A purchasing body for public hospitals will tender for a driverless indoor robot with a bin rack. It will carry samples, linen and pharmacy goods between wards, a job that now takes porters off patient work. It shares corridors with patients, crosses door sills and lift gaps, and is wiped with a damp cloth. Staff load small goods into stock bins at standing height and boxes on a level below.

The hospitals already own bins, charging docks and other tops that bolt to a robot's deck, so those interfaces are fixed. They will need 1,000 robots a year. The maker is a sheet-metal and welding shop. Its deburring drum takes pieces up to 300 mm long.

| Target | Value |
|---|---|
| Payload on the deck, rack included | 100 kg |
| Goods on lower level / in bins | 45 kg / 30 kg |
| Speed | 1.5 m/s |
| Ramp, fully loaded | 5 % |
| Sills, ahead and in reverse | 20 mm |
| Running time, 24 V system | 10 h |
| Circle for turning on the spot | 1,200 mm at most |
| Width, with everything that swings | 700 mm at most |
| Mass without goods | 95 kg at most |
| Height of the bins' shelf | 750 to 950 mm |
| Height of the stop button | 600 to 900 mm |
| Enclosure | IP20 |
| Detection of people | ISO 3691-4 |
| Price | €19,000 at most |
| Tooling for the whole product | €60,000 at most |
| Deck fixings | four M10, 611 x 406 mm apart |
| Dock contacts | on the centre line, 95 and 145 mm above the floor |
| Bins | four, each 404 x 154 x 115 mm |

---

## What the corridor and the load ask

I reckon with 69 kg of robot and 100 kg on its deck. On a 5 % ramp that is 169 x 9.81 x 0.05 = 83 N. Rolling drag adds about 25 N, and a start at 0.4 m/s² adds 68 N. The total of 176 N, on two 125 mm wheels, is 5.5 N m a wheel.

The turning circle decides where the driven axle goes, and the sills decide how it is hung. The rack counts against the payload, so its weight matters twice.

| Choice | Taken | Rejected |
|---|---|---|
| Wheels | Two drives 38 mm behind the middle, four castors | Drives 300 mm behind the middle: the far corner sweeps √(689² + 234²) + 56 = 784 mm, a circle of 1,568 mm |
| Drive mounting | Sprung arms | Rigid: with the front castors on a 20 mm sill, the frame rises 10 mm at the axle and the drives lose the floor |
| | | Load-carrying rockers: more grip under load, but their pivots carry part of the 100 kg |
| Hood | Formed ABS sheet | Injection moulding: I expect one mould of this size to use up the tooling money |
| Shelves | 2 mm aluminium | 2 mm steel: about 8 kg more for the pair, taken from the goods |

## A straight path for 100 kg

The deck fixings are given, so I put the castors under them. Each M10 thread is in a solid 30 mm post on a 30 x 30 x 2 upright. Below it a tapped block takes the castor's M12 stem, 2.5 mm off the post's axis. With the wheel's 38 mm of trail, the 641 N found below bends the upright with 26 N m, about 14 MPa of the 235 MPa where S235 yields.

The drives carry about 590 N, which leaves 1,658 - 590 = 1,068 N for the castors. With the weight over the middle and the castors trailing rearward, their share lies 367 mm ahead of the rear wheels. If only a diagonal pair bears, the front one takes 1,068 x 367/611 = 641 N of its 981 N rating.

A folded bay between the drives holds the computer in front and the battery behind. The post tops stand at 355 mm and the hood's deck at 352 mm, so the rack never presses on the hood.

## Keeping the drives on the floor

Each arm pivots 205 mm ahead of its axle. It rises 6 degrees, or 21 mm at the wheel, and drops 5 degrees, or 18 mm. That covers the sill under the drive wheel and the 10 mm lift from the castors.

The spring gives 2.44 N/mm x 76 mm = 185 N. Its lever of 277 to 205 mm makes that 250 N at the wheel, and the arm's weight brings it to about 295 N. It can't be much stronger: the bare robot weighs 677 N, and the drives already take 590 N of it.

The pivot is 66 mm high, so drive force changes wheel load by 66/205 of itself. Starting loaded on the ramp needs a grip of 176/(590 + 57) = 0.27 ahead and 176/(590 - 57) = 0.33 in reverse.

A moulded acetal cup under the spring slides on a steel guide rod. It takes side load from the wheel without steel rubbing on steel.

## Torque, speed and holding

| Per wheel | Needed | Given |
|---|---|---|
| Torque | 5.5 N m | 6 N m rated, 18 N m peak |
| Speed | 1.5 m/s | 3,450/15 = 230 rpm, 1.5 m/s |
| Holding on the ramp | 2.6 N m | 0.4 x 15 = 6 N m from a spring-applied brake |

At peak torque with the arm fully raised, the wheel load grows to about 450 N, and the overhung wheel pulls with √(450² + 288²) = 534 N. The outer 20 x 42 mm bearing then carries 534 x 96.5/60 = 859 N from the wheel, against a static rating of about 5 kN. The 20 mm shaft there sees 534 x 36.5/785 = 25 MPa.

## Seeing all round

Two 270-degree safety scanners sit at opposite corners and look out through a slot between skirts and hood. The hood swells only over them. Each scanner hangs on a bracket that can be levelled. A separate steel guard, welded to the frame, takes knocks.

## The rack

Four bins side by side take 616 mm and stand between rails 648 mm apart, which leads to the 706 mm shelf. Clamped 28 mm aluminium tube needs no welding above the feet. If all 500 N stands on the middle of the lower shelf, each bearer has a bending moment of 250 x 0.676/4 = 42 N m. Counting only the tube's round core (538 mm³), that is 79 MPa. The rib across them gets 500 x 0.36/4 = 45 N m on 460 mm³, or 98 MPa. 6063-T6 yields at about 170 MPa.

## Pieces and how they are made

| Pieces | Material | Process and what it asks |
|---|---|---|
| Bay, side decks, arm cheeks, scanner brackets | Mild steel S235 | Laser cut, folded where needed; most are welded; powder coated |
| Frame tubes, posts, castor blocks | Mild steel S235 | Sawn square stock, so all joints are square |
| Battery box, lid, retainer, front bulkhead | Steel DC01 | Laser cut, most of them folded, zinc plated |
| Pivot pins, guide rods | Free-cutting steel | Turned from bar |
| Spring cups; corner guards | Acetal; ABS | Small injection moulds; drafted walls |
| Wheels | Aluminium 6061-T6, TPU | Turned hub, tyre moulded on over a ridge |
| Hood, skirts | ABS | Thermoformed and routed; 3 degrees of draft |
| Ducts, shields, shelves | Aluminium 5052-H32 | Laser cut and folded |
| Rack tubes | Aluminium 6063-T6 | Sawn profile |
| Rack feet | Stainless steel 304 | Laser cut, folded angle, TIG welded |
| Light covers | Polycarbonate | Extruded section, sawn |
| Charging pads | Copper | Milled, nickel plated |

Many small sheet pieces are tumbled. Shelves and arm cheeks are longer than 300 mm, so they get a milled 0.3 mm chamfer, not yet in the model. Bay, decks, ducts, front bulkhead and the battery's sheet parts are too long for the drum as well; their deburring is still to be settled.

I buy the gear motors, castors, scanners, cameras, battery pack, controllers, rack connectors and stop stations. At 1,000 a year none of them repays its own development.

## Power and cables

Current runs from the battery through isolator, breaker, latching relay and two contactors in series to the motor controller. The safety controller drops both contactors and both brakes.

Motor leads leave each arm about 44 mm from its pivot, so 11 degrees of travel moves them only 8 mm. A loop in the bay takes that up. Two folded ducts carry most of the runs, with rubber trim on their windows.

## Building and servicing it

1. Weld and coat the frame, then fit corner guards, castors and the prebuilt drives.
2. Fit computer, ducts and electrics; slide the battery in from the rear.
3. Fit scanners, harness and skirts, and lower the hood.
4. Build the rack on a jig and fix it with four bolts, reached through 20 mm holes in the shelves.

The price of this layout is access. The rack must come off before the hood, and the battery plug is under the hood. The isolator sits there too, and on its plain shaft the knob would end about 40 mm inside the hood. A shaft 54 mm longer brings it out through a notch in the rear left corner, about 13 mm proud, where a hand can turn it with rack and hood on. The notch is open below, so the hood lifts off past the knob. The knob also stands about 11 mm beyond the corner guard, so a knock on that corner can land on it first; whether the shaft bears that is to be tested.

Off the dock and with no charger plugged in, the isolator cuts off a faulty robot at once. On the dock this is missed: the isolator must also open the charge relay, or the dock keeps the robot live. That takes an extra contact in the relay's coil circuit, and the way of its leads through the left duct has to be worked out. A charger in the charging socket feeds the breakers past the isolator and can keep the robot live too, so its plug must be pulled as well; a label by the knob has to say so, and is still to be drawn.

## Check against the brief

- **Payload, 100 kg:** met by calculation for the castors and the shelf tubes; the grip of the tube clamps on the posts is to be tested. The shelves are laid out for 500 N and 340 N, above the 45 and 30 kg asked.
- **Speed:** met at 24 V, 1.5 m/s at rated motor speed; for a pack near its lower limit of 21 V it has to be worked out.
- **Ramp:** torque met by calculation, 3.4 N m steady of 6 rated and 5.5 for a start of 18 at peak. Grip isn't shown: the tyres must reach 0.33 on the buyer's floors, or the drives need more weight.
- **Sills:** to be tested ahead, where I estimate a grip of 1.1 at a crawl, so the robot needs a run-up. In reverse with full load I estimate a grip of 2 and more than the peak torque, so expect this to be missed. The route planner has to be set to cross sills nose first. Crossing at a crawl or in reverse takes larger wheels, stronger drives and more weight on them, as load-carrying rockers would give, all still to be sized; or may the buyer's sills get wedges 400 mm long (20/0.05) on both sides?
- **Lift gaps:** the buyer must give their width, to work out whether a 32 mm wide castor can drop in.
- **Running time:** to be tested. 80 % of the 50 Ah pack's 1,200 Wh, at a mean 96 W, is 10 h; 40 Ah would last as long only if drained flat. The pack's 70 cells of 5 Ah, 21 mm thick and 70 mm long, stand 23 mm apart in six rows of twelve places. That takes 276 x 138 mm of its 315 x 155 mm.
- **Turning circle:** met. √(427² + 234²) + 56 = 543 mm, a circle of 1,086 mm.
- **Width:** met. The body is 580 mm; castors swung sideways make it 608 mm.
- **Mass:** 84 kg estimated, to be weighed.
- **Bin shelf:** met, 850 mm.
- **Stop button:** met, 761 mm, at the front and the rear of the rack. With one at the front only, whoever stands behind the robot would have to get round it first. The two lie in series in one stop circuit.
- **IP20:** missed as drawn. The open scanner slot is about 23 mm high over the lights, 32 mm over the corner guards and 42 mm under the isolator's knob, and lets in the 12.5 mm test ball. The way in behind it, corners included, must be narrowed to under 12.5 mm without covering the scanners' view or shutting off the rocker switch and charging socket, which are reached through the slot at the rear left.
- **Damp cloth:** not shown. Water can run in through the hood's 3 mm gaps round the posts and connector plates, which need seals; the ABS needs a test with the buyer's cleaner.
- **ISO 3691-4:** missed as drawn, and still to be tested. The scan plane is at 193 mm, only 7 mm below the top of a 200 mm test body lying on the floor. At 2 m a tilt of 0.2 degrees uses that up, so scanners and slot must sit lower; how far has to be worked out from stopping distance and floor, within the 14 mm between the scanners' guards and the castor forks that turn below them.
- **Interfaces:** met for the M10 pattern (611 x 406 mm), dock contacts (centre line, 95 and 145 mm up) and bins (616 x 404 mm between rails 648 x 428 mm apart). The buyer's other tops are to be checked: the aerial stands 80 mm above the posts, and may have to move with the sockets.
- **Price and tooling:** not costed. Formed ABS, sawn tube, folded sheet and bought drives serve them.

One more limit: I estimate that a start at peak torque lifts the empty robot's front castors, so the motor controller must be set to ramp the torque and hold starts to 0.4 m/s². With the empty rack that takes 84 x 0.4 = 34 N, of the 2 x 18/0.0625 = 576 N at peak torque.

Open points, not yet in the model that follows:

- Holding up its release: scanner height, the isolator's contact for the charge relay, scanner slot.
- Still to be drawn: label by the isolator's knob, seals in the hood, chamfers on shelves and arm cheeks.
- Waiting for the buyer's answer: larger wheels on rockers, or wedges, for the sills; whatever the lift gaps turn out to need.

design.py (build123d, millimetres) builds the pieces and their assembly, and ends with product, the parts list, where each made piece names the folder of its shop programs. Its other words: bodies: what moves as one, the first standing still; joins: how the copies of a body hold; joints: a tree, each at 0 in the pose drawn; stops: copies that meet at the end of a range; couples: gears, screws, belts and cables; rolls: how it runs on the floor; springs: their two ends; order: each copy with the way it comes from, and how far; show: about six seconds of the product at work; along: threaded on before the wire is fixed; carries: the load of its use; yearly: how many are made in a year; spec: the ratings, loads, sizes and flows of such a product; drives: what moves each axis; tools: tool points with their payload; unit: two parts of one bought reducer or screw; harnesses: wires and cables with their ends, holds and runs, cut to length. Part 1 of 4:

FILE: design.py
"""Autonomous mobile robot for 100 kg, with a two-level bin rack. Its nose points to -x; its left side is -y."""
import functools
import math

from build123d import *


# ---- Body and running gear
LENGTH, WIDTH, HEIGHT, CLEARANCE = 890, 580, 352, 50
WHEEL_D, WHEEL_W, TRACK, AXLE_X = 125, 32, 445, 38
AXLE_Z = WHEEL_D / 2
SWIVEL_X, TRAIL, SEAT_Z = (-303, 308), 38, 157
STEM_HEX = (32, 8)  # across flats and high
POST_X, POST_Y = 305.5, 203
SCANNER_X, SCANNER_Y, SCANNER_Z, SCANNER_H, SCANNER_W, SCANNER_BACK = 390, 235, 157.5, 151, 102, 55

# ---- Hood, skirts and corner guards
SKIN, EDGE_R = 3, 8  # formed wall
SIDE_Y, END_X, CORNER_R, BULGE_R, CREASE_X = 269, 424, 50, 56, 151
HOOD_Z, SHOULDER_Z, HOOD_DRAFT = 213, 315, 3  # the upright wall leans in
DECK_L, DECK_W, DECK_R, DECK_DRAFT, COVE_R = 768, 462, 14, 14, 20
CAMERA_Y, CAMERA_Z, CAMERA_WINDOW = 40, 281, (46, 30)
SOCKET_PLATE, SOCKET_PITCH = (62, 40), 30
HOOD_STOCK, HOOD_PLAY = 5, 3  # the sheet before forming, and the room round what stands on the welded frame
SKIRT_DEPTH, SKIRT_DRAFT, SKIRT_TRIM, ROOT_R = 42, 3, 7, 3
LEDGE_Z, ARCH_Z, UPSTAND_Z, SKIRT_SCREW_Z = 180, 142, 211, 202
SIDE_ENDS, SIDE_UPSTAND, SIDE_TONGUE, SIDE_ARCH_R, SIDE_SCREWS = (-337, 374), (-308, 322), (176, 176), 66, (-270, 0, 270)
END_ENDS, END_UPSTAND, END_TONGUE, END_ARCH_R, END_SCREWS = (-211, 182), (-165, 155), (94, 120), 45, (-142, 142)
WHEEL_NOTCH, STAY_X, STAY_W = (220, 24), (-60, 136), 40
SONAR_Y, SONAR_Z, SONAR_PITCH, SONAR_SCREWS, SIDE_SONAR = 132, 161, 26, 54, (-358, 92)
BAY_WINDOW, BAY_WINDOW_AT = 20, (-320, 78)
PAD, PAD_Z, PAD_SCREWS, PAD_PROUD = (30, 22), (95, 145), 58, 1
GUARD_WALL, GUARD_DRAFT, GUARD_BOSSES = 2.5, 1.5, ((355, -203), (402, -229), (384, -247))
GUARD_Z = (ARCH_Z - 1, LEDGE_Z + 1)
GUARD_SHUT_OFF = 3  # its open edges lean where the cavity shuts on the core
SIDE_LIGHT, END_LIGHT, STRIP_Z, TAPE_T = (-332, 350), (-188, 178), 12, 1
SKIRT_Y, SKIRT_X = SIDE_Y - SKIRT_DEPTH, END_X - SKIRT_DEPTH
LEDGE_ROOT = LEDGE_Z + (SKIRT_DEPTH - SKIN) * math.tan(math.radians(SKIRT_DRAFT))

# ---- Frame
TUBE, TUBE_WALL, TUBE_R, CASTOR_BLOCK_H = 30, 2, 3, 25
RING_TOP = HEIGHT - SKIN
SOCKET_PLATES = [Location((-POST_X + TUBE / 2, -146, HEIGHT), -90), Location((-134, -POST_Y + TUBE / 2, HEIGHT))]
POST_TOP = RING_TOP + HOOD_STOCK + 1  # the rack bears on the posts, clear of a hood whose deck has not thinned at all
THIN, SHEET, PLATE = 1.5, 2, 3
CLINCH = {3: 4.2, 4: 5.4, 5: 6.4, 6: 8.7}  # holes for self-clinching nuts
NUT_HOLE, NUT_HEAD = 6, 1  # blind rivet nut M4
BAY_Y, BAY_TOP, BAY_X, WALL_X = 97, 212, SKIRT_X - PLATE, 38
FLOOR_Z, WING_Z = CLEARANCE + SHEET, SEAT_Z + PLATE
UPRIGHT_Z = (WING_Z + CASTOR_BLOCK_H, RING_TOP - TUBE)
BULKHEAD_Y, BULKHEAD_SCREWS, BULKHEAD_SCREW_Z = 167, (-146, -118, 118, 146), 173
DUCT_X, DUCT_Y, DUCT_Z, DUCT_SCREWS, DUCT_SCREW_Z = 346, 55, (226, 270), (-262, 0, 262), 205
DUCT_WINDOWS, DUCT_WINDOW, TIE_X, TIE_Y, TIE_PITCH = (-280, -190, -100, 100, 190, 280), (70, 26, 8), (112, 240), 77, 8
CROSS_TIE_X, CROSS_TIE_Y, CROSS_TIE_PITCH, TIE_MOUNT_H = (86, 98, 126, 182, 194, 206, 270, 282), 91, 12, 4
STRAP_W, STRAP_X, STRAP_Y, STRAP_SCREW_X = 22, POST_X + TUBE / 2 + NUT_HEAD, 85, 337
SOCKET_SCREWS, SOCKET_SCREW_Z, SOCKET_Y = (-22, 22), -18, 22
SMA, AERIAL_L = 6.35, 80  # RP-SMA, 1/4-36

# ---- Drives and their sprung arms
GEAR_Y, GEAR_W, GEAR_R, GEAR_NOSE, SPIGOT_D, GEAR_SCREWS = 156, 78, 36, 45, 36, (52, 28)
WORM_UP, RATIO, MOTOR_D, MOTOR_L, BRAKE_D, BRAKE_L, ENCODER_W, ENCODER_L = 33, 15, 76, 150, 60, 22, 50, 22
MOTOR_Z = AXLE_Z + WORM_UP
SHAFT_D, JOURNAL_D, KEY, KEY_L, HUB_D, HUB_L = 17, 20, 5, 20, 105, 26
HUB_AT = TRACK / 2 - WHEEL_W / 2 - GEAR_Y
PIVOT_X, PIVOT_Z, PIVOT_D, BUMP, DROOP = -167, 66, 14, 6, 5  # the wheel rises 21 and drops 18
CHEEK, HANGER_T, PIVOT_GAP, SHIM = 5, 4, 3.5, 0.5  # the arm floats 0.6 each way; the shims are picked to suit the welded width
ARM_W = GEAR_W + 2 * SHIM
HANGER_W, HANGER_L, HANGER_X, HANGER_SCREWS = ARM_W + 2 * (CHEEK + PIVOT_GAP + HANGER_T), 70, -130, (36, 52)
ARM_TOP, ARM_TIE_X, TAIL_X = 140, (-88, -58), 134
SPRING_X, SPRING_Z, SPRING_D, SPRING_WIRE, SPRING_FREE, SPRING_COILS = 110, 88, 42, 3.2, 145, 7.5
CUP_D, CUP_WALL, CUP_H, CUP_DRAFT = 48, 2, 6, 1  # the spring's foot has 1 of play
CUP_Z, COLLAR_H, COLLAR_PLAY, SLOT_LEAD = SPRING_Z - CUP_WALL, 2.5, 0.2, 0.5
ROD_D, ROD_SLOT, WASHER_D, WASHER_T, BUMP_STOP_D, BUMP_STOP_H = 14, (24, 14.6), 28, 3, (25, 34), 38
ROD_L = round(SEAT_Z - PIVOT_Z + (PIVOT_Z - CUP_Z + PLATE) / math.cos(math.radians(DROOP))
              + (SPRING_X + WASHER_D / 2 - PIVOT_X) * math.tan(math.radians(DROOP)), 1)  # ends the droop
LEADS_X = AXLE_X - GEAR_NOSE - MOTOR_L - BRAKE_L - ENCODER_L / 2

# ---- Electrics
BUFFER, BUFFER_GAP, BUFFER_Y, BUFFER_Z = (10, 18, 100), 7, 73, 125  # squeezed by 3, they press the battery against its retainer and onto the floor
GUIDE, GUIDE_X, GUIDE_Z = (6, 12), (70, 370), 110  # they leave the battery 1 a side
BATTERY_X, BATTERY_W, BATTERY_TOP, PACK = (WALL_X + SHEET + BUFFER_GAP, BAY_X), 176, 202, (315, 155, 125)
BATTERY_MID, LID_Z = sum(BATTERY_X) / 2, BATTERY_TOP + THIN
LID_SCREWS, LID_SCREW_Z, HANDLE_Z, HANDLE_SCREWS, PLUG_X, GROMMET_X, GROMMET_Y = (90, 330), 193, 128, (-40, 0, 40), 258, 340, (-10, 10)
DATA_X, DATA_Y, DATA_WINDOW = 328, 36, (44, 22)
RAIL_L, RAIL_H, RAIL_Y, RAIL_SCREWS = 170, 7.5, 160, (-60, 60)  # top-hat rail EN 60715, 35 x 7.5
RAILS = [(-205, -RAIL_Y), (204, -RAIL_Y), (13, RAIL_Y), (204, RAIL_Y)]
RAIL_Z = WING_Z + RAIL_H
CONTACTOR_X, CHARGE_X, POWER_X, BREAKER_X, TERMINALS_X, PLC_X = (-255, -209), -172, 150, 218, (-17, 58), 190
CONTACTOR_W, RELAY_W, POLE_W, BLOCK_W, PLC_W, END_CLAMP_W = 45, 27, 18, 8.2, 113, 8
BREAKERS = ("main", "standby", "charger")  # two poles each
BATTERY_PAIRS, REGULATED_PAIRS = ("contactors", "dock", "deck", "converter", "feed"), ("computing", "converter", "control")  # a plus and a minus block each
BREAKER_W, TERMINALS_W = 2 * POLE_W * len(BREAKERS), [2 * BLOCK_W * len(pairs) for pairs in (BATTERY_PAIRS, REGULATED_PAIRS)]
CONTACTOR_H, RELAY_H, BREAKER_H, TERMINALS_H, PLC_H = 52, 48, 46, 40, 62  # up to their terminals
CONTROLLER, CONTROLLER_X, ROUTER, ROUTER_X = (110, 96, 28), 10, (88, 112, 28), -226
COMPUTER, COMPUTER_X, CONVERTER, CONVERTER_X = (140, 58, 112), -58, (70, 50, 38), 137
SPEAKER, SPEAKER_X = (60, 30, 16), 68
BRIDGE_X, BRIDGE_SCREWS, BRIDGE_Y, LIGHT_SHIELD_X, SHIELD_SCREW_Y = (-46, 166), (-20, 145), 66, (-30, 90), -88
BRIDGE_Z = DUCT_Z[1] + SHEET
MAIN_BOARD, MAIN_BOARD_X, LIGHT_BOARD, LIGHT_BOARD_X, BOARD_T, STANDOFF_L = (120, 100), -275, (70, 84), 11, 1.6, 10
CAMERA, CAMERA_MID, CAMERA_SCREWS, SONAR_STANDOFF, SONAR_T, PAD_T = (32, 70, 25), CAMERA_Y, 45, 18, 12, 9
PAD_TERMINAL_X, INSULATOR_L = 20, SKIRT_DEPTH - SKIN - PAD_T
SCANNER_SCREWS, SCANNER_SCREW_Z, BRACKET_Z, PIVOT_HOLE = (-43, -14), 230, (215, 262), 5.2
BRACKET_Y = SCANNER_W / 2 + 0.25 + PLATE  # the scanner slides in with 0.5 of play, which its screws draw shut
MOUNT_X, MOUNT_Y, MOUNT_SCREWS = -SCANNER_BACK - 2.5 - PLATE, (-29, 17), ((-17, 5), (225, 252))
SWITCH_BEND, SWITCH_SCREWS, ISOLATOR_Z, ISOLATOR_SCREWS, ROCKER_Z, ROCKER_X, CHARGER_X = 333, (227, 259), 245, 34, 199, -21, 3  # rocker and socket are reached through the slot
ISOLATOR_REACH, KNOB_R = 54, 22  # the longer shaft brings the knob out through a notch in the hood
SWITCH_PANEL = Pos(SWITCH_BEND, -POST_Y - TUBE / 2 - NUT_HEAD) * Rot(0, 0, 45) * Pos(42, -SHEET) * Rot(90, 0, 0)

# ---- Rack
PIPE, PIPE_CORE, PIPE_BORE, RIB, ROUND_WALL = 28, 23, 19.8, (8, 10), 1.5
RACK_X, RACK_Y, OUTER_Y, TEE_L, ELBOW_L, SPIGOT_L, CLAW_W, CLAW_SCREW_X = 338, 180, 228, 22, 36, 22, 19, 17.6
FOOT_T, FOOT_H, FOOT_X, FOOT_Y = 5, 51, RACK_X + PIPE / 2, OUTER_Y + PIPE / 2  # the base rails and their elbows bear against the angles
INSERT_L, POST_PIN, POST_PIN_Z, BOLT_ACCESS = 30, (4, 26), 22, 20
RACK_Z = POST_TOP + FOOT_T
SHELF_Z, SHELF_LIP, SHELF_Y, SHELF_SCREWS, LOOP_SCREWS = (446, 850), 18, 248, (-285, 0, 285), (-200, 200)
SHELF_RIB, SHELF_RIB_R, SHELF_RIB_L, SHELF_RIB_HOLE, CLIP_W, CLIP_EAR = SHELF_LIP - SHEET, 1, 440, 7.5, 14, 25
CLIP_Y = RACK_Y + CLIP_EAR
BASE_Z = RACK_Z + PIPE / 2
BEARER_Z = [z - SHELF_LIP - PIPE / 2 for z in SHELF_Z]
FENCE_Z, LOOP_Z = (z + PIPE / 2 + NUT_HEAD for z in SHELF_Z)
SHELF_X, LIP_SCREW_Z = RACK_X + PIPE / 2 + NUT_HEAD, -11
BIN, BIN_X, BIN_Y, BIN_SILL, BIN_MOUTH, CARD = (154, 404, 115), (-245, -90, 90, 245), -10, 62, 116, (72, 36)
TABLET, TABLET_Y, TABLET_TILT, TABLET_X = (200, 116, 10), -140, 27, -394
HOLDER_SCREWS = (TABLET_Y - 17, TABLET_Y + 17)
TABLET_BACK = Plane((TABLET_X, TABLET_Y, LOOP_Z + PIPE / 2), x_dir=(0, -1, 0), z_dir=(-1, 0, 0)).location * Rot(-TABLET_TILT, 0, 0) * Pos(0, 46)
STOP_X, STOP_W, STOP_H, STOP_SCREWS = (-296, -266, -213), 66, 140, (-20, 20)
STOP_STEP, STOP_BUTTONS = (22, 36), (40, 84)
STOP_TOP = BEARER_Z[1] - PIPE / 2 - PLATE

X, Y, Z = Vector(1, 0, 0), Vector(0, 1, 0), Vector(0, 0, 1)
CUT, BOTH = Mode.SUBTRACT, (-1, 1)
FREE = {3: 3.4, 4: 4.5, 5: 5.5, 6: 6.6, 8: 9, 10: 11, 12: 13.5}  # clearance holes, ISO 273
SUNK_HEAD = 2.24  # across, in diameters, ISO 10642


# ---- Features that many pieces share
def block(xs, ys, zs, mode=Mode.ADD, r=0, about=Axis.Z):
    """A block between limits, with its edges along one axis rounded."""
    xs, ys, zs = sorted(xs), sorted(ys), sorted(zs)
    solid = Solid.make_box(xs[1] - xs[0], ys[1] - ys[0], zs[1] - zs[0], Plane((xs[0], ys[0], zs[0])))
    add(solid.fillet(r, solid.edges().filter_by(about)) if r else solid, mode=mode)


def pins(d, starts, way, length, mode=Mode.ADD):
    """Cylinders that run one way from their starts."""
    add([Solid.make_cylinder(d / 2, length, Plane(start, z_dir=way)) for start in starts], mode=mode)


def holes(d, starts, way, depth):
    pins(d, starts, way, depth, CUT)


def countersinks(d, starts, way):
    add([Solid.make_cone(SUNK_HEAD * d / 2, d / 2, (SUNK_HEAD - 1) * d / 2, Plane(start, z_dir=way)) for start in starts], mode=CUT)


def span(size, middle=0):
    return (middle - size / 2, middle + size / 2)


def grid(xs, ys, zs):
    listed = lambda v: v if isinstance(v, (tuple, list, range)) else (v,)
    return [(x, y, z) for x in listed(xs) for y in listed(ys) for z in listed(zs)]


def outline(corners, plane=Plane.XY):
    """A sketch through corners (u, v) or (u, v, radius)."""
    area = sum(a[0] * b[1] - b[0] * a[1] for a, b in zip(corners, [*corners[1:], corners[0]]))
    corners = corners if area > 0 else corners[::-1]
    with BuildSketch(plane) as sketch:
        Polygon(*[c[:2] for c in corners], align=None)
        for u, v, r in [c for c in corners if len(c) > 2 and c[2]]:
            fillet(sketch.vertices().sort_by_distance((u, v, 0))[0], r)
    return sketch.sketch


def prism(corners, along, limits, mode=Mode.ADD):
    """An outline extruded between limits; its corners are (y, z) along X, (x, z) along Y and (x, y) along Z."""
    low, high = sorted(limits)
    plane = Plane.YZ.offset(low) if along == X else Plane.XZ.offset(-low) if along == Y else Plane.XY.offset(low)
    extrude(outline(corners, plane), high - low, dir=along, mode=mode)


def hexagon(flats, zs, mode=Mode.ADD):
    prism([(flats / math.sqrt(3) * math.cos(k * math.pi / 3), flats / math.sqrt(3) * math.sin(k * math.pi / 3)) for k in range(6)], Z, zs, mode)


def turned(corners, mode=Mode.ADD):
    """A section (radius, z) revolved about Z."""
    revolve(outline(corners, Plane.XZ), Axis.Z, mode=mode)


def folded(line, t, along, limits, r=None):
    """Folded sheet: one face follows the line, the metal lies to its left, and each bend has the inner radius r."""
    r, points = r or t, [Vector(p) for p in line]
    ways = [(b - a).normalized() for a, b in zip(points, points[1:])]
    near, far = [], []
    for p, before, after in zip(points, [ways[0], *ways], [*ways, ways[-1]]):
        turn, q = before.cross(after).Z, p + Z.cross(before + after) * (t / (1 + before.dot(after)))
        radii = (0, 0) if abs(turn) < 1e-6 else (r + t, r) if turn > 0 else (r, r + t)
        near.append((p.X, p.Y, radii[0]))
        far.append((q.X, q.Y, radii[1]))
    prism(near + far[::-1], along, limits)


def slope(degrees):
    return math.tan(math.radians(degrees))


def edges_at(shape, z):
    return shape.edges().filter_by(lambda e: abs((e @ 0).Z - z) + abs((e @ 0.5).Z - z) < 1e-4)


def spot(place, x=0, y=0, z=0):
    """Where a point of a placed piece lies."""
    return (place * Pos(x, y, z)).position


def seats(points, way):
    """Places for screws, nuts and washers whose heads point one way."""
    return [Plane(point, z_dir=way).location for point in points]


def ears(size, x=0, y=0, z=0):
    """The screw holes of a flanged unit."""
    return grid(span(size[0] + 12, x), span(size[1] - 16, y), z)


def ears_across(size, x, z):
    return [(x + v, u, z) for u, v, _ in ears(size)]


def board_holes(size, x=0, z=0):
    return grid(span(size[0] - 10, x), span(size[1] - 10), z)


# ---- Hood, skirts, lights and corner guards
def hood_plan(inset):
    """The hood's lower edge: a rounded rectangle that swells over the two scanners."""
    centre, r = Vector(LENGTH / 2 - BULGE_R, WIDTH / 2 - BULGE_R), BULGE_R
    lean = lambda start, side: math.atan2((centre - start).Y, (centre - start).X) + side * math.asin(r / (centre - start).length)
    a, b = Vector(END_X, 0), Vector(CREASE_X, SIDE_Y)
    u, v = (Vector(math.cos(t), math.sin(t)) for t in (lean(a, -1), lean(b, 1)))
    tip = a + u * ((b - a).cross(v).Z / u.cross(v).Z)
    half = [(END_X, -SIDE_Y, CORNER_R), (a.X, a.Y, 300), (tip.X, tip.Y, r), (b.X, b.Y, 300)]
    return inset_corners(half + [(-x, -y, r) for x, y, r in half], inset)


def inset_corners(corners, by):
    """The corners (u, v, radius) of an anticlockwise outline, moved inward."""
    moved, points = [], [Vector(c[:2]) for c in corners]
    for k, p in enumerate(points):
        before, after = (p - points[k - 1]).normalized(), (points[(k + 1) % len(points)] - p).normalized()
        q = p + Z.cross(before + after) * (by / (1 + before.dot(after)))
        moved.append((q.X, q.Y, corners[k][2] - by * math.copysign(1, before.cross(after).Z)))
    return moved


@functools.cache
def hood_body(wall=0, below=0):
    """The hood as a solid, or with a wall the room inside it, running on below its edge."""
    top, shoulder, foot = HEIGHT - wall, SHOULDER_Z - wall, HOOD_Z - below
    spread = (HEIGHT - shoulder) * slope(DECK_DRAFT) - wall / math.cos(math.radians(DECK_DRAFT))
    with BuildPart() as body:
        extrude(outline(hood_plan(wall - below * slope(HOOD_DRAFT)), Plane.XY.offset(foot)), shoulder - foot, taper=HOOD_DRAFT)
        fillet(edges_at(body, shoulder), EDGE_R - wall)
        with BuildSketch(Plane.XY.offset(shoulder)):
            RectangleRounded(DECK_L + 2 * spread, DECK_W + 2 * spread, DECK_R + spread)
        extrude(amount=top - shoulder, taper=DECK_DRAFT)
        ledge = body.faces().filter_by(Plane.XY).sort_by(Axis.Z)[1]
        fillet(ledge.inner_wires()[0].edges(), COVE_R + wall)
        fillet(edges_at(body, top), EDGE_R - wall)
    return body.part


def make_hood():
    with BuildPart() as hood:
        add(hood_body())
        add(hood_body(SKIN, 1), mode=CUT)
        with BuildSketch(Plane.XY.offset(HEIGHT)):
            with GridLocations(2 * POST_X, 2 * POST_Y, 2, 2):
                RectangleRounded(TUBE + 2 * HOOD_PLAY, TUBE + 2 * HOOD_PLAY, TUBE_R + 1)
            with Locations(*[Pos(0, 0, -HEIGHT) * place * Pos(0, SOCKET_PLATE[1] / 2) for place in SOCKET_PLATES]):
                RectangleRounded(*[size + 2 * HOOD_PLAY for size in SOCKET_PLATE], 3.5)
        extrude(amount=-SKIN - 0.5, mode=CUT)
        with BuildSketch(Plane.YZ.offset(-END_X - 10)):
            with Locations(*[(s * CAMERA_Y, CAMERA_Z) for s in BOTH]):
                RectangleRounded(*CAMERA_WINDOW, 13)
        extrude(amount=20, mode=CUT)
        half, top = KNOB_R + HOOD_PLAY, ISOLATOR_Z + KNOB_R + HOOD_PLAY  # open below, so that the hood lifts off past the isolator's knob
        extrude(outline([(-half, 0), (half, 0), (half, top, half - 1), (-half, top, half - 1)], Plane(SWITCH_PANEL)), 100, dir=Plane(SWITCH_PANEL).z_dir, mode=CUT)
    return hood.part


@functools.cache
def skirt_body(ends, tongue, arch_r, wall=0, margin=30):
    """A skirt on its forming flange, or with a wall the room behind it: X along it, Y up, Z outward."""
    left, right, low = ends[0] - 25, ends[1] + 25, CLEARANCE + 2
    face = [(-tongue[0], low, 14), (tongue[0], low, 14), (tongue[1], ARCH_Z, arch_r), (right, ARCH_Z, 12),
            (right, LEDGE_Z, 12), (left, LEDGE_Z, 12), (left, ARCH_Z, 12), (-tongue[1], ARCH_Z, arch_r)]
    root, rise = SKIN - wall, SKIRT_DEPTH - SKIN
    with BuildPart() as body:
        block((left - margin, right + margin), (low - margin, UPSTAND_Z + margin), (-10 - wall, root))
        extrude(outline(inset_corners(face, wall - rise * slope(SKIRT_DRAFT)), Plane.XY.offset(root)), rise, taper=SKIRT_DRAFT)
        flange = body.faces().filter_by(Plane.XY).sort_by(Axis.Z)[1]
        fillet(flange.inner_wires()[0].edges(), ROOT_R + wall)
        fillet(edges_at(body, root + rise), EDGE_R - wall)
    return body.part


def skirt_shell(ends, upstand, tongue, arch_r, screws):
    """The formed shell, trimmed so that only an upstand is left of its flange."""
    add(skirt_body(ends, tongue, arch_r))
    add(skirt_body(ends, tongue, arch_r, SKIN, 35), mode=CUT)
    block(ends, (0, UPSTAND_Z), (-1, SKIRT_DEPTH + 1), Mode.INTERSECT)
    block(span(LENGTH), (0, LEDGE_Z - 15), (-1, SKIRT_TRIM), CUT)
    for end, side in zip(upstand, BOTH):
        block((end, side * LENGTH), (0, HOOD_Z), (-1, SKIRT_TRIM), CUT)
    holes(FREE[5], grid(screws, SKIRT_SCREW_Z, 0), Z, SKIN)


def make_side_skirt():
    with BuildPart() as skirt:
        skirt_shell(SIDE_ENDS, SIDE_UPSTAND, SIDE_TONGUE, SIDE_ARCH_R, SIDE_SCREWS)
        block(span(WHEEL_NOTCH[0]), (0, CLEARANCE + 20), (0, WHEEL_NOTCH[1]), CUT)
    return skirt.part


def make_rear_skirt():
    with BuildPart() as skirt:
        skirt_shell(END_ENDS, END_UPSTAND, END_TONGUE, END_ARCH_R, END_SCREWS)
    return skirt.part


def make_front_skirt():
    with BuildPart() as skirt:
        skirt_shell(END_ENDS, END_UPSTAND, END_TONGUE, END_ARCH_R, END_SCREWS)
        holes(18, grid([x for s in BOTH for x in span(SONAR_PITCH, s * SONAR_Y)], SONAR_Z, SKIRT_DEPTH), -Z, SKIN)
        holes(FREE[4], grid(span(PAD_SCREWS), PAD_Z, SKIRT_DEPTH), -Z, SKIN)
        countersinks(4, grid(span(PAD_SCREWS), PAD_Z, SKIRT_DEPTH), -Z)
        for z in PAD_Z:
            block(span(PAD[0] + 1), span(PAD[1] + 1, z), (SKIRT_DEPTH - SKIN, SKIRT_DEPTH), CUT, 3.5)
    return skirt.part


# Section of the light band: (height above the ledge, distance out from the upstand). It stays under the laser plane at 193.
DIFFUSER = [(0, 3.5), (6.6, 3.5), (6.6, 16), (5.8, 23), (4, 29), (2.2, 31.4), (0, 32), (0, 30.5), (1.4, 30.1), (2.7, 28.3), (4.3, 22.7), (5.1, 16), (5.1, 5), (0, 5)]


def make_diffuser(ends):
    with BuildPart() as diffuser:
        prism(DIFFUSER, X, ends)
    return diffuser.part


def make_side_diffuser():
    return make_diffuser(SIDE_LIGHT)


def make_end_diffuser():
    return make_diffuser(END_LIGHT)


def make_light_tape(ends):
    with BuildPart() as tape:
        block(ends, (-TAPE_T, 0), (DIFFUSER[0][1], DIFFUSER[6][1]))
    return tape.part


def make_light_strip(ends, fed):
    with BuildPart() as strip:
        block(ends, (0, 1), span(10, STRIP_Z))
        block((ends[fed], ends[fed] - BOTH[fed] * 4), (0, 4.3), span(7, STRIP_Z))  # JST GH socket
        with Locations(*grid(range(ends[0] + 16, ends[1] - 8, 33), 1.8, STRIP_Z)):
            Box(5, 1.6, 5)
    return strip.part


def guard_body(wall=0):
    """The rear left corner as a solid, or with a wall the room inside it."""
    corner = [(300, -SIDE_Y, 12), (END_X, -SIDE_Y, CORNER_R), (END_X, -150, 12), (300, -150, 12)]
    with BuildPart() as body:
        extrude(outline(inset_corners(corner, wall), Plane.XY.offset(GUARD_Z[0])), GUARD_Z[1] - GUARD_Z[0] - wall, taper=GUARD_DRAFT)
        fillet(edges_at(body, GUARD_Z[1] - wall), EDGE_R - wall)
    return body.part


def guard_envelope():
    """What the guard takes up between the two skirts, with its tongue over the side deck."""
    x, y, rim = SIDE_ENDS[1] + 0.6, END_ENDS[0] - 0.6, SKIRT_TRIM - 1
    plan = [(x, -WIDTH / 2), (LENGTH / 2, -WIDTH / 2), (LENGTH / 2, y), (SKIRT_X + rim, y), (363, -182), (334, -211), (352, -SKIRT_Y - rim), (x, -SKIRT_Y - rim)]
    top = inset_corners([(*corner, 0) for corner in plan], 42 * slope(GUARD_SHUT_OFF))
    with BuildPart() as envelope:
        loft([outline(plan, Plane.XY.offset(GUARD_Z[0])).face(), outline([c[:2] for c in top], Plane.XY.offset(GUARD_Z[0] + 42)).face()], ruled=True)
        add(guard_body(), mode=Mode.INTERSECT)
    return envelope.part


def make_corner_guard():
    under = GUARD_Z[1] - GUARD_WALL
    with BuildPart() as guard:
        add(guard_envelope())
        add(guard_body(GUARD_WALL), mode=CUT)
        for x, y in GUARD_BOSSES:
            add(Solid.make_cone(4.2, 4.5, under - WING_Z, Plane((x, y, WING_Z))))
            add(Solid.make_cone(1.7, 1.55, under - WING_Z - 1, Plane((x, y, WING_Z))), mode=CUT)
    return guard.part


# ---- Welded frame
def make_bay():
    with BuildPart() as bay:
        folded([(-BAY_Y, BAY_TOP), (-BAY_Y, CLEARANCE), (BAY_Y, CLEARANCE), (BAY_Y, BAY_TOP)], SHEET, X, (-BAY_X, BAY_X))
        holes(40, grid(LEADS_X, -BAY_Y, MOTOR_Z), Y, 2 * BAY_Y)
        block(span(BAY_WINDOW, BAY_WINDOW_AT[0]), span(2 * BAY_Y), span(BAY_WINDOW, BAY_WINDOW_AT[1]), CUT, 1, Axis.Y)
        holes(17, grid(SIDE_SONAR[0], -BAY_Y, span(SONAR_PITCH, SIDE_SONAR[1])), Y, 2 * BAY_Y)
        holes(CLINCH[3], grid(SIDE_SONAR[0], -BAY_Y, span(SONAR_SCREWS, SIDE_SONAR[1])), Y, 2 * BAY_Y)
        holes(CLINCH[4], grid(DUCT_SCREWS, -BAY_Y, DUCT_SCREW_Z), Y, 2 * BAY_Y)
        holes(4, ears(COMPUTER, COMPUTER_X, 0, CLEARANCE), Z, SHEET)  # flush clinch studs M4 keep the floor smooth
        holes(4.2, board_holes(MAIN_BOARD, MAIN_BOARD_X, CLEARANCE), Z, SHEET)
    return bay.part


def make_cross_wall():  # stops the battery at the front and holds it down
    y, face, lip = BAY_Y - SHEET, WALL_X + SHEET, LID_Z + 1
    with BuildPart() as wall:
        folded([(face, FLOOR_Z), (face, lip), (face + 28, lip)], SHEET, Y, (-y, y))
        for s in BOTH:
            prism([(s * (y - 5), FLOOR_Z), (s * y, FLOOR_Z), (s * y, FLOOR_Z + 5)], X, (WALL_X, face), CUT)
        block(span(10, WALL_X), span(120), (90, 170), CUT, 15, Axis.X)
    return wall.part


def make_battery_guide():  # its mitred end leads the battery in
    with BuildPart() as guide:
        prism([(GUIDE_X[0], 0), (GUIDE_X[1], 0), (GUIDE_X[1] - GUIDE[0], GUIDE[0]), (GUIDE_X[0], GUIDE[0])], Z, span(GUIDE[1]))
    return guide.part


def make_skirt_stay():  # backs the side skirt beside the drive wheel
    foot, root = SIDE_Y - SKIN - 0.5, SKIRT_Y - 2 * PLATE
    with BuildPart() as stay:
        folded([(foot, CLEARANCE + 14), (foot, 88), (root, SEAT_Z), (root - 16, SEAT_Z)], PLATE, X, span(STAY_W))
    return stay.part


def side_deck(side):
    """The right deck as it lies; the left one is the same blank with other holes, turned half round."""
    x, y = BAY_X - 8, SKIRT_Y - 8
    folded([(BAY_Y, SEAT_Z), (SKIRT_Y, SEAT_Z), (SKIRT_Y, UPSTAND_Z)], PLATE, X, span(2 * POST_X - TUBE - 9))
    folded([(-BAY_X, 186), (-BAY_X, SEAT_Z), (BAY_X, SEAT_Z), (BAY_X, 186)], PLATE, Y, (BAY_Y, 160))
    prism([(-x, BAY_Y), (x, BAY_Y), (x, 175, 5), (327, y, 5), (-357, y, 5), (-x, 205, 5)], Z, (SEAT_Z, WING_Z))
    pins(2 * (CORNER_R - 4), grid(CORNER_R - END_X, SIDE_Y - CORNER_R, SEAT_Z), Z, PLATE)  # this tongue takes the knocks on the corner guard
    holes(CLINCH[5], grid(SIDE_SCREWS, SKIRT_Y, SKIRT_SCREW_Z), -Y, PLATE)
    holes(CLINCH[5], grid(-BAY_X, BULKHEAD_SCREWS[2:], BULKHEAD_SCREW_Z), X, 2 * BAY_X)
    holes(4.8, [(-x, -y, SEAT_Z) for x, y in GUARD_BOSSES], Z, PLATE)
    holes(12.5, grid([side * x for x in SWIVEL_X], POST_Y, SEAT_Z), Z, PLATE)
    holes(FREE[6], grid(span(HANGER_SCREWS[0], side * HANGER_X), span(HANGER_SCREWS[1], GEAR_Y), SEAT_Z), Z, PLATE)
    holes(FREE[8], grid(side * SPRING_X, GEAR_Y, SEAT_Z), Z, PLATE)
    holes(CLINCH[4], [(side * (x + dx), RAIL_Y, SEAT_Z) for x, y in RAILS if y * side > 0 for dx in RAIL_SCREWS], Z, PLATE)


def make_right_deck():
    with BuildPart() as deck:
        side_deck(1)
        holes(CLINCH[4], ears(ROUTER, ROUTER_X, RAIL_Y, SEAT_Z), Z, PLATE)
    return deck.part


def make_left_deck():
    with BuildPart() as deck:
        side_deck(-1)
        holes(CLINCH[4], ears(CONTROLLER, -CONTROLLER_X, RAIL_Y, SEAT_Z), Z, PLATE)
    return deck.part


def square_bar(zs, wall=0):
    block(span(TUBE), span(TUBE), zs, r=TUBE_R)
    if wall:
        block(span(TUBE - 2 * wall), span(TUBE - 2 * wall), zs, CUT, TUBE_R - wall)


def make_castor_block():
    with BuildPart() as seat:
        square_bar((0, CASTOR_BLOCK_H))
        holes(12, grid(SWIVEL_X[1] - POST_X, 0, 0), Z, CASTOR_BLOCK_H)  # M12 castor stem
    return seat.part


def make_load_post():
    with BuildPart() as post:
        square_bar((UPRIGHT_Z[1], POST_TOP))
        holes(10, grid(0, 0, POST_TOP), -Z, POST_TOP)  # M10 deck fixing
    return post.part


def make_upright():
    with BuildPart() as upright:
        square_bar(UPRIGHT_Z, TUBE_WALL)
        holes(NUT_HOLE, grid(0, 0, SWITCH_SCREWS), -Y, TUBE)
    return upright.part


def top_tube(pitch, plate_at):
    """The holes take the rivet nuts of a connector plate, or vent the tube."""
    square_bar(span(pitch - TUBE), TUBE_WALL)
    holes(NUT_HOLE, grid(0, 0, [plate_at + d for d in SOCKET_SCREWS]), Y, TUBE)


def make_side_tube():
    with BuildPart() as tube:
        top_tube(2 * POST_X, SOCKET_PLATES[1].position.X)
    return tube.part


def make_end_tube():
    with BuildPart() as tube:
        top_tube(2 * POST_Y, SOCKET_PLATES[0].position.Y)
        holes(NUT_HOLE, grid(0, 0, span(2 * STRAP_Y)), -Y, TUBE)
    return tube.part


# ---- Sheet metal that is screwed on
def end_plate(half):
    """A plate across one end of the bay, from half of its outline; the end skirt hangs on it."""
    prism(half + [(-y, *rest) for y, *rest in half[::-1]], X, (BAY_X, SKIRT_X))
    holes(FREE[5], grid(BAY_X, BULKHEAD_SCREWS, BULKHEAD_SCREW_Z), X, PLATE)
    holes(CLINCH[5], grid(BAY_X, END_SCREWS, SKIRT_SCREW_Z), X, PLATE)


def make_front_bulkhead():
    with BuildPart() as bulkhead:
        end_plate([(BAY_Y, CLEARANCE, 4), (BAY_Y, 150, 8), (BULKHEAD_Y, 150, 4), (BULKHEAD_Y, UPSTAND_Z, 4), (82, UPSTAND_Z, 8), (82, CAMERA_Z + 14, 6)])
        for s in BOTH:
            block(span(10, BAY_X), (s * 12, s * 75), (78, 174), CUT, 12, Axis.X)
        holes(FREE[4], grid(BAY_X, 0, PAD_Z), X, PLATE)  # the charging pads stand on the bar between the windows
        block(span(10, BAY_X), span(110), (220, 256), CUT, 12, Axis.X)
        holes(4.2, grid(BAY_X, [y for s in BOTH for y in span(SONAR_SCREWS, s * SONAR_Y)], SONAR_Z), X, PLATE)
        holes(FREE[3], grid(BAY_X, [y for s in BOTH for y in span(CAMERA_SCREWS, s * CAMERA_MID)], CAMERA_Z), X, PLATE)
    return bulkhead.part


def make_battery_retainer():
    with BuildPart() as retainer:
        end_plate([(58, 160, 8), (72, 135, 4), (BAY_Y, 135, 4), (BAY_Y, 160, 6), (BULKHEAD_Y - 7, 160, 4), (BULKHEAD_Y - 7, UPSTAND_Z, 4), (78, UPSTAND_Z, 6),
                (58, 188, 4)])
        folded([(BAY_X - PLATE - BUFFER[1], LID_Z + BUFFER_GAP), (BAY_X, LID_Z + BUFFER_GAP), (BAY_X, 180)], PLATE, Y, span(BUFFER[2]))  # holds the battery down
    return retainer.part


def duct_window(x, wider, proud, mode=Mode.ADD):
    length, height, r = DUCT_WINDOW
    block(span(length + 2 * wider, x), (DUCT_Y - proud, DUCT_Y + SHEET + proud), span(height + 2 * wider, sum(DUCT_Z) / 2), mode, r + wider, Axis.Y)


def make_edge_trim():
    with BuildPart() as trim:
        duct_window(0, 1.5, 1)
        duct_window(0, 2, 0, CUT)
        duct_window(0, 0, 0)
        duct_window(0, -2, 1, CUT)
    return trim.part


def make_cable_duct():
    low, high = DUCT_Z
    with BuildPart() as duct:
        folded([(BAY_Y, high), (DUCT_Y, high), (DUCT_Y, low), (BAY_Y, low), (BAY_Y, DUCT_SCREW_Z - 8)], SHEET, X, (-DUCT_X, DUCT_X))
        for x in DUCT_WINDOWS:
            duct_window(x, 0, 0, CUT)
        for x, y, _ in grid([s * x for s in BOTH for x in TIE_X], span(TIE_PITCH, TIE_Y) + span(3 * TIE_PITCH, TIE_Y), 0):
            block(span(6, x), span(2.8, y), DUCT_Z, CUT, 1)  # slots for cable ties
        for x in sorted({s * edge for s in BOTH for x in CROSS_TIE_X for edge in span(CROSS_TIE_PITCH, x)}):
            block(span(2.8, x), span(6, CROSS_TIE_Y), (high - SHEET, high), CUT, 1)
        holes(FREE[4], grid(DUCT_SCREWS, BAY_Y, DUCT_SCREW_Z), Y, SHEET)
        holes(CLINCH[4], grid([s * x for s in BOTH for x in BRIDGE_SCREWS], BRIDGE_Y, high), -Z, SHEET)
        holes(CLINCH[4], grid([s * x for s in BOTH for x in span(100, CONTROLLER_X)], -SHIELD_SCREW_Y, high), -Z, SHEET)
        holes(CLINCH[4], grid(span(2 * STRAP_SCREW_X), STRAP_Y, high), -Z, SHEET)
    return duct.part


def make_duct_strap():
    x = STRAP_X
    with BuildPart() as strap:
        folded([(x, RING_TOP - 4), (x, DUCT_Z[1]), (DUCT_X, DUCT_Z[1])], SHEET, Y, span(STRAP_W))
        holes(FREE[4], grid(x, 0, RING_TOP - TUBE / 2), X, SHEET)
        holes(FREE[4], grid(STRAP_SCREW_X, 0, DUCT_Z[1]), Z, SHEET)
    return strap.part


def make_bridge():
    with BuildPart() as bridge:
        block(BRIDGE_X, span(2 * BRIDGE_Y + 16), (DUCT_Z[1], BRIDGE_Z), r=5)
        holes(FREE[4], grid(BRIDGE_SCREWS, span(2 * BRIDGE_Y), BRIDGE_Z), -Z, SHEET)
        holes(4.2, board_holes(LIGHT_BOARD, LIGHT_BOARD_X, BRIDGE_Z), -Z, SHEET)
        holes(CLINCH[4], light_shield_holes(BRIDGE_Z) + ears_across(CONVERTER, CONVERTER_X, BRIDGE_Z) + ears_across(SPEAKER, SPEAKER_X, BRIDGE_Z), -Z, SHEET)
    return bridge.part


def light_shield_holes(z):
    return grid((LIGHT_SHIELD_X[0] - 9, LIGHT_SHIELD_X[1] + 9), 0, z)


def make_light_shield():
    (front, rear), top = LIGHT_SHIELD_X, BRIDGE_Z + 40
    with BuildPart() as shield:
        folded([(front - 16, BRIDGE_Z), (front, BRIDGE_Z), (front, top), (rear, top), (rear, BRIDGE_Z), (rear + 16, BRIDGE_Z)], THIN, Y, span(104))
        holes(FREE[4], light_shield_holes(BRIDGE_Z), Z, THIN)
        holes(4.5, grid(range(SPEAKER_X - 8, SPEAKER_X + 9, 8), range(-24, 25, 8), top), Z, THIN)  # lets the sound out
    return shield.part


def make_controller_shield():
    top, y = DUCT_Z[1], -SKIRT_Y + PLATE + THIN
    with BuildPart() as shield:
        folded([(y, UPSTAND_Z - 4), (y, 228), (-165, top), (SHIELD_SCREW_Y + 9, top)], THIN, X, span(144, CONTROLLER_X))
        holes(FREE[4], grid(span(100, CONTROLLER_X), SHIELD_SCREW_Y, top), Z, THIN)
    return shield.part


def make_scanner_post():
    """A channel welded to deck and upright. X runs outward through the scanner's axis."""
    pivot, *others = grid(MOUNT_X, *MOUNT_SCREWS)
    with BuildPart() as post:
        folded([(MOUNT_X - 28, MOUNT_Y[0]), (MOUNT_X, MOUNT_Y[0]), (MOUNT_X, MOUNT_Y[1]), (MOUNT_X - 28, MOUNT_Y[1])], PLATE, Z, (WING_Z, BRACKET_Z[1]))
        holes(PIVOT_HOLE, [pivot], -X, PLATE)
        holes(FREE[6], others, -X, PLATE)  # the bracket rolls 1 degree each way, to level the scan plane
    return post.part


def make_scanner_bracket():
    half, high = BRACKET_Y, BRACKET_Z[1]
    with BuildPart() as bracket:
        folded([(-3, half), (MOUNT_X, half), (MOUNT_X, -half), (-3, -half)], PLATE, Z, BRACKET_Z)
        prism([(-48, high), (-3, 242), (0, 242), (0, high)], Y, span(2 * half), CUT)
        holes(CLINCH[5], grid(MOUNT_X, *MOUNT_SCREWS), X, PLATE)
        holes(PIVOT_HOLE, grid(SCANNER_SCREWS[0], -half, SCANNER_SCREW_Z), Y, 2 * half)
        with BuildSketch(Plane.XZ), Locations((SCANNER_SCREWS[1], SCANNER_SCREW_Z)):
            SlotOverall(7, FREE[5], rotation=90)
        extrude(amount=half, both=True, mode=CUT)
    return bracket.part


def make_scanner_guard():
    """Welded under the deck on its spacer, so that a knock goes into the frame."""
    top = SEAT_Z - PLATE
    with BuildPart() as guard:
        pins(SCANNER_W + 2, grid(0, 0, top), -Z, CHEEK)
        block((MOUNT_X - 36, 0), (MOUNT_Y[0], 9), (top - CHEEK, top), r=6)
    return guard.part


def make_guard_spacer():
    with BuildPart() as spacer:
        block((MOUNT_X - 41, MOUNT_X + 2), (MOUNT_Y[0] - 4, 13), (SEAT_Z - PLATE, SEAT_Z), r=3)
    return spacer.part


def make_switch_bracket():
    y, reach = -POST_Y - TUBE / 2 - NUT_HEAD, 47
    with BuildPart() as bracket:
        folded([(SWITCH_BEND + reach, y + reach), (SWITCH_BEND, y), (POST_X - 11, y)], SHEET, Z, (ROCKER_Z - 14, ISOLATOR_Z + 24))
        extrude(outline([(-90, 0), (-35, 0), (-35, HOOD_Z, 2), (-90, HOOD_Z)], Plane(SWITCH_PANEL)), 40, both=True, mode=CUT)  # lets the light strip's lead pass
        holes(FREE[4], grid(POST_X, y, SWITCH_SCREWS), -Y, SHEET)
        with BuildSketch(Plane(SWITCH_PANEL)):
            with Locations((0, ISOLATOR_Z)):
                Circle(9.5)
            with Locations(*grid(span(ISOLATOR_SCREWS), ISOLATOR_Z, 0)):
                Circle(FREE[4] / 2)
            with Locations((ROCKER_X, ROCKER_Z)):
                Rectangle(13, 19.2)  # rocker switch 21 x 15
            with Locations((CHARGER_X, ROCKER_Z)):
                Circle(8.15)  # M16 panel socket
        extrude(amount=-SHEET, mode=CUT)
    return bracket.part


def make_connector_plate():
    with BuildPart() as plate:
        folded([(SOCKET_PLATE[1], 0), (NUT_HEAD, 0), (NUT_HEAD, SOCKET_SCREW_Z - 8)], SHEET, X, span(SOCKET_PLATE[0]))
        holes(16.3, grid(span(SOCKET_PITCH), SOCKET_Y, 0), -Z, SHEET)  # M16 panel sockets
        holes(FREE[4], grid(SOCKET_SCREWS, NUT_HEAD, SOCKET_SCREW_Z), Y, SHEET)
    return plate.part


def make_battery_box():
    (front, rear), y, relief = BATTERY_X, BATTERY_W / 2, 2 * THIN + 0.5
    with BuildPart() as box:
        folded([(-y, BATTERY_TOP - 2), (-y, FLOOR_Z), (y, FLOOR_Z), (y, BATTERY_TOP - 2)], THIN, X, (front + relief, rear - relief))
        folded([(front, BATTERY_TOP), (front, FLOOR_Z), (rear, FLOOR_Z), (rear, BATTERY_TOP)], THIN, Y, (relief - y, y - relief))
        holes(CLINCH[4], grid(LID_SCREWS, -y, LID_SCREW_Z), Y, BATTERY_W)
        holes(CLINCH[4], grid(rear, HANDLE_SCREWS, HANDLE_Z + 20), -X, THIN)
    return box.part


def make_battery_lid():
    y = BATTERY_W / 2
    with BuildPart() as lid:
        folded([(-y, LID_SCREW_Z - 8), (-y, BATTERY_TOP), (y, BATTERY_TOP), (y, LID_SCREW_Z - 8)], THIN, X, BATTERY_X)
        holes(4.8, grid(LID_SCREWS, -BAY_Y, LID_SCREW_Z), Y, 2 * BAY_Y)
        holes(CLINCH[3], grid(PLUG_X, span(19), BATTERY_TOP), Z, THIN)
        holes(12, grid(GROMMET_X, GROMMET_Y, BATTERY_TOP), Z, THIN)
        block(span(DATA_WINDOW[0], DATA_X), span(DATA_WINDOW[1], DATA_Y), (BATTERY_TOP, LID_Z), CUT, 3)  # passes a D-sub 9 plug
    return lid.part


def make_charging_pad():
    with BuildPart() as pad:
        block(span(PAD_SCREWS + 14), span(25), (-PAD_T, 0))
        block(span(PAD[0]), span(PAD[1]), (0, SKIN + PAD_PROUD), r=3)
        holes(4, grid((*span(PAD_SCREWS), PAD_TERMINAL_X), 0, 0), -Z, PAD_T)
        turned([(0, -PAD_T), (2, -PAD_T), (2, -1.5), (1.65, -1.5), (1.65, 0), (0, 1)], CUT)  # M4 for the insulator
    return pad.part


def make_pad_insulator():  # takes the dock's push to the bulkhead
    with BuildPart() as insulator:
        hexagon(17, (-INSULATOR_L, 0))
        pins(4, grid(0, 0, 0), Z, 6)
        holes(4, grid(0, 0, -INSULATOR_L), Z, 9)
    return insulator.part


# ---- Drive arms and wheels
def make_drive_hanger():
    y, (front, rear), (nose, heel), low = HANGER_W / 2, span(HANGER_L, HANGER_X), span(30, PIVOT_X), PIVOT_Z - 15
    with BuildPart() as hanger:
        folded([(y, low), (y, SEAT_Z), (-y, SEAT_Z), (-y, low)], HANGER_T, X, (nose, rear))
        prism([(front, SEAT_Z), (front, 140, 10), (nose, PIVOT_Z + 6, 12), (nose, low, 12), (heel, low, 12), (rear, 135, 10), (rear, SEAT_Z)], Y, (-y, y), Mode.INTERSECT)
        holes(8.4, grid(PIVOT_X, -y, PIVOT_Z), Y, HANGER_W)
        holes(20, grid(RAILS[0][0] + RAIL_SCREWS[1], 0, SEAT_Z), -Z, HANGER_T)  # clears the nut of the rail above
        holes(CLINCH[6], grid(span(HANGER_SCREWS[0], HANGER_X), span(HANGER_SCREWS[1]), SEAT_Z), -Z, HANGER_T)
    return hanger.part


def gear_screws(y, x=AXLE_X, z=AXLE_Z):
    return grid(span(GEAR_SCREWS[0], x), y, span(GEAR_SCREWS[1], z))


def spigot_slot(t):
    block(span(SPIGOT_D + 0.6, AXLE_X), span(t), (0, AXLE_Z), CUT)
    holes(SPIGOT_D + 0.6, grid(AXLE_X, -t / 2, AXLE_Z), Y, t)
    holes(FREE[5], gear_screws(-t / 2), Y, t)


def make_arm_cheek():
    nose, belly, low, tail = PIVOT_X - 16, AXLE_Z - 23, PIVOT_Z - 16, SPRING_Z - 10
    with BuildPart() as cheek:
        prism([(nose, low, 14), (-24, low, 20), (AXLE_X - 36, belly, 6), (AXLE_X + 36, belly, 6), (92, tail, 10), (TAIL_X, tail, 3), (TAIL_X, 116, 6),
               (ARM_TIE_X[1] + 4, ARM_TOP, 20), (ARM_TIE_X[0] - 4, ARM_TOP, 10), (nose, PIVOT_Z + 12, 14)], Y, span(CHEEK))
        spigot_slot(CHEEK)
        holes(PIVOT_D + 2, grid(PIVOT_X, -CHEEK / 2, PIVOT_Z), Y, CHEEK)  # H7 for a flanged bush 14 x 16
    return cheek.part


def make_arm_tie():  # joins the cheeks over the motor, against side loads
    with BuildPart() as tie:
        block(ARM_TIE_X, span(ARM_W), (ARM_TOP - HANGER_T, ARM_TOP))
    return tie.part


def make_gearbox_shim():
    with BuildPart() as shim:
        block(span(GEAR_SCREWS[0] + 16, AXLE_X), span(SHIM), (AXLE_Z - 22, AXLE_Z + GEAR_R + 8), r=4, about=Axis.Y)
        spigot_slot(SHIM)
    return shim.part


def make_spring_seat():
    x, z = AXLE_X + GEAR_R + 4, CUP_Z - PLATE
    with BuildPart() as seat:
        folded([(x, 118), (x, z), (TAIL_X, z)], PLATE, Y, span(ARM_W))
        with BuildSketch(Plane.XY.offset(z)), Locations((SPRING_X, 0)):
            SlotOverall(*[size + 2 * (CUP_WALL + COLLAR_PLAY) for size in ROD_SLOT])  # locates and clocks the cup by its collar
        extrude(amount=PLATE, mode=CUT)
    return seat.part


PIVOT_PIN = [(4, 0), (11, 0), (11, 1.9), (PIVOT_D / 2 - 0.03, 1.9), (PIVOT_D / 2 - 0.03, 8), (PIVOT_D / 2 - 0.53, 8.5), (4, 8.5)]


def make_pivot_pin():
    with BuildPart() as pin:
        turned(PIVOT_PIN)
    return pin.part


def make_pivot_bush():
    r = PIVOT_D / 2
    with BuildPart() as bush:
        turned([(r, -1), (11, -1), (11, 0), (r + 1, 0), (r + 1, CHEEK), (r, CHEEK)])
    return bush.part


ROD_TAP, ROD_DRILL = 16, 20


def make_guide_rod():
    blind = [(0, ROD_DRILL + 2), (3.4, ROD_DRILL), (3.4, ROD_TAP), (4, ROD_TAP), (4, 0), (ROD_D / 2, 0)]
    with BuildPart() as rod:
        turned(blind + [(r, ROD_L - z) for r, z in blind[::-1]])
    return rod.part


def make_ring(bore, outside, height):
    with BuildPart() as ring:
        turned([(bore / 2, 0), (outside / 2, 0), (outside / 2, height), (bore / 2, height)])
    return ring.part


def make_drive_spring():
    return make_ring(SPRING_D - 2 * SPRING_WIRE, SPRING_D, SEAT_Z - SPRING_Z)


def make_spring_cup():  # the spring's foot stands in it and holds it down; its slot slides on the guide rod and takes the wheel's side load
    outer, inner, top, lean = CUP_D / 2, CUP_D / 2 - CUP_WALL, CUP_WALL + CUP_H, slope(CUP_DRAFT)
    with BuildPart() as cup:
        turned([(0, 0), (outer, 0, CUP_WALL), (outer + top * lean, top), (inner + CUP_H * lean, top), (inner, CUP_WALL, CUP_WALL / 2), (0, CUP_WALL)])
        with BuildSketch():
            SlotOverall(*[size + 2 * CUP_WALL for size in ROD_SLOT])
        extrude(amount=-COLLAR_H)
        fillet(cup.faces().filter_by(Plane.XY).sort_by(Axis.Z)[1].inner_wires()[0].edges(), COLLAR_PLAY)
        with BuildSketch(Plane.XY.offset(-COLLAR_H)):
            SlotOverall(*ROD_SLOT)
        extrude(amount=COLLAR_H + CUP_WALL, taper=-CUP_DRAFT / 2, mode=CUT)
        chamfer(cup.faces().filter_by(Plane.XY).sort_by(Axis.Z)[-2].inner_wires()[0].edges(), SLOT_LEAD)
    return cup.part


def make_bump_stop():  # its base centres the spring's head, and its tip passes inside the coils as the arm swings
    bore, (tip, base) = ROD_D - 0.4, BUMP_STOP_D
    with BuildPart() as stop:
        turned([(bore / 2, 0), (tip / 2, 0), (base / 2, BUMP_STOP_H), (bore / 2, BUMP_STOP_H)])
    return stop.part


HUB_DISH, HUB_RIDGE = (40, 46), (7, 1.5)
RIM = [(HUB_D / 2 + high * HUB_RIDGE[1], (WHEEL_W + side * HUB_RIDGE[0]) / 2) for side, high in ((-1, 0), (-1, 1), (1, 1), (1, 0))]  # keys the tyre on

def make_wheel_hub():
    r, rim = SHAFT_D / 2, HUB_D / 2
    with BuildPart() as hub:
        turned([(r, 0.5), (r + 0.5, 0), (rim, 0), *RIM, (rim, WHEEL_W), (HUB_DISH[1], WHEEL_W), (HUB_DISH[0], HUB_L), (r, HUB_L)])
        block((0, r + 2.3), span(KEY), (0, HUB_L), CUT)  # keyway DIN 6885, 5 x 5
    return hub.part


def make_tyre():
    with BuildPart() as tyre:
        turned([(HUB_D / 2, 0), (WHEEL_D / 2, 0, 5), (WHEEL_D / 2, WHEEL_W, 5), (HUB_D / 2, WHEEL_W), *RIM[::-1]])
    return tyre.part


def key_shape(mode=Mode.ADD):
    block((SHAFT_D / 2 - 3, SHAFT_D / 2 + 2), span(KEY), span(KEY_L, HUB_AT + HUB_L / 2), mode, KEY / 2 - 0.1, Axis.X)


def make_wheel_key():
    with BuildPart() as key:
        key_shape()
    return key.part


# ---- Bought gear motor: the housing lies about the axle, the round parts about their own Z
def make_gearbox_housing():
    half, nose = GEAR_W / 2, grid(-GEAR_NOSE, 0, WORM_UP)
    with BuildPart() as housing:
        pins(2 * GEAR_R, grid(0, -half, 0), Y, GEAR_W)
        fillet(housing.edges().filter_by(GeomType.CIRCLE), 2)
        block((8 - GEAR_NOSE, GEAR_R - 2), span(38), (8, WORM_UP + 19), r=12, about=Axis.X)
        pins(MOTOR_D, nose, X, 8)
        pins(SPIGOT_D, grid(0, -half - 4, 0), Y, GEAR_W + 8)
        holes(30, grid(0, -half - 4, 0), Y, GEAR_W + 8)
        holes(42, grid(0, 3 - half, 0), Y, GEAR_W - 6)
        holes(52, grid(0, -14, 0), Y, 28)
        holes(19, nose, X, 75)
        holes(22, grid(23, 0, WORM_UP), X, 7)
        for s in BOTH:
            holes(5, gear_screws(s * half, 0, 0), -s * Y, 13)
    return housing.part
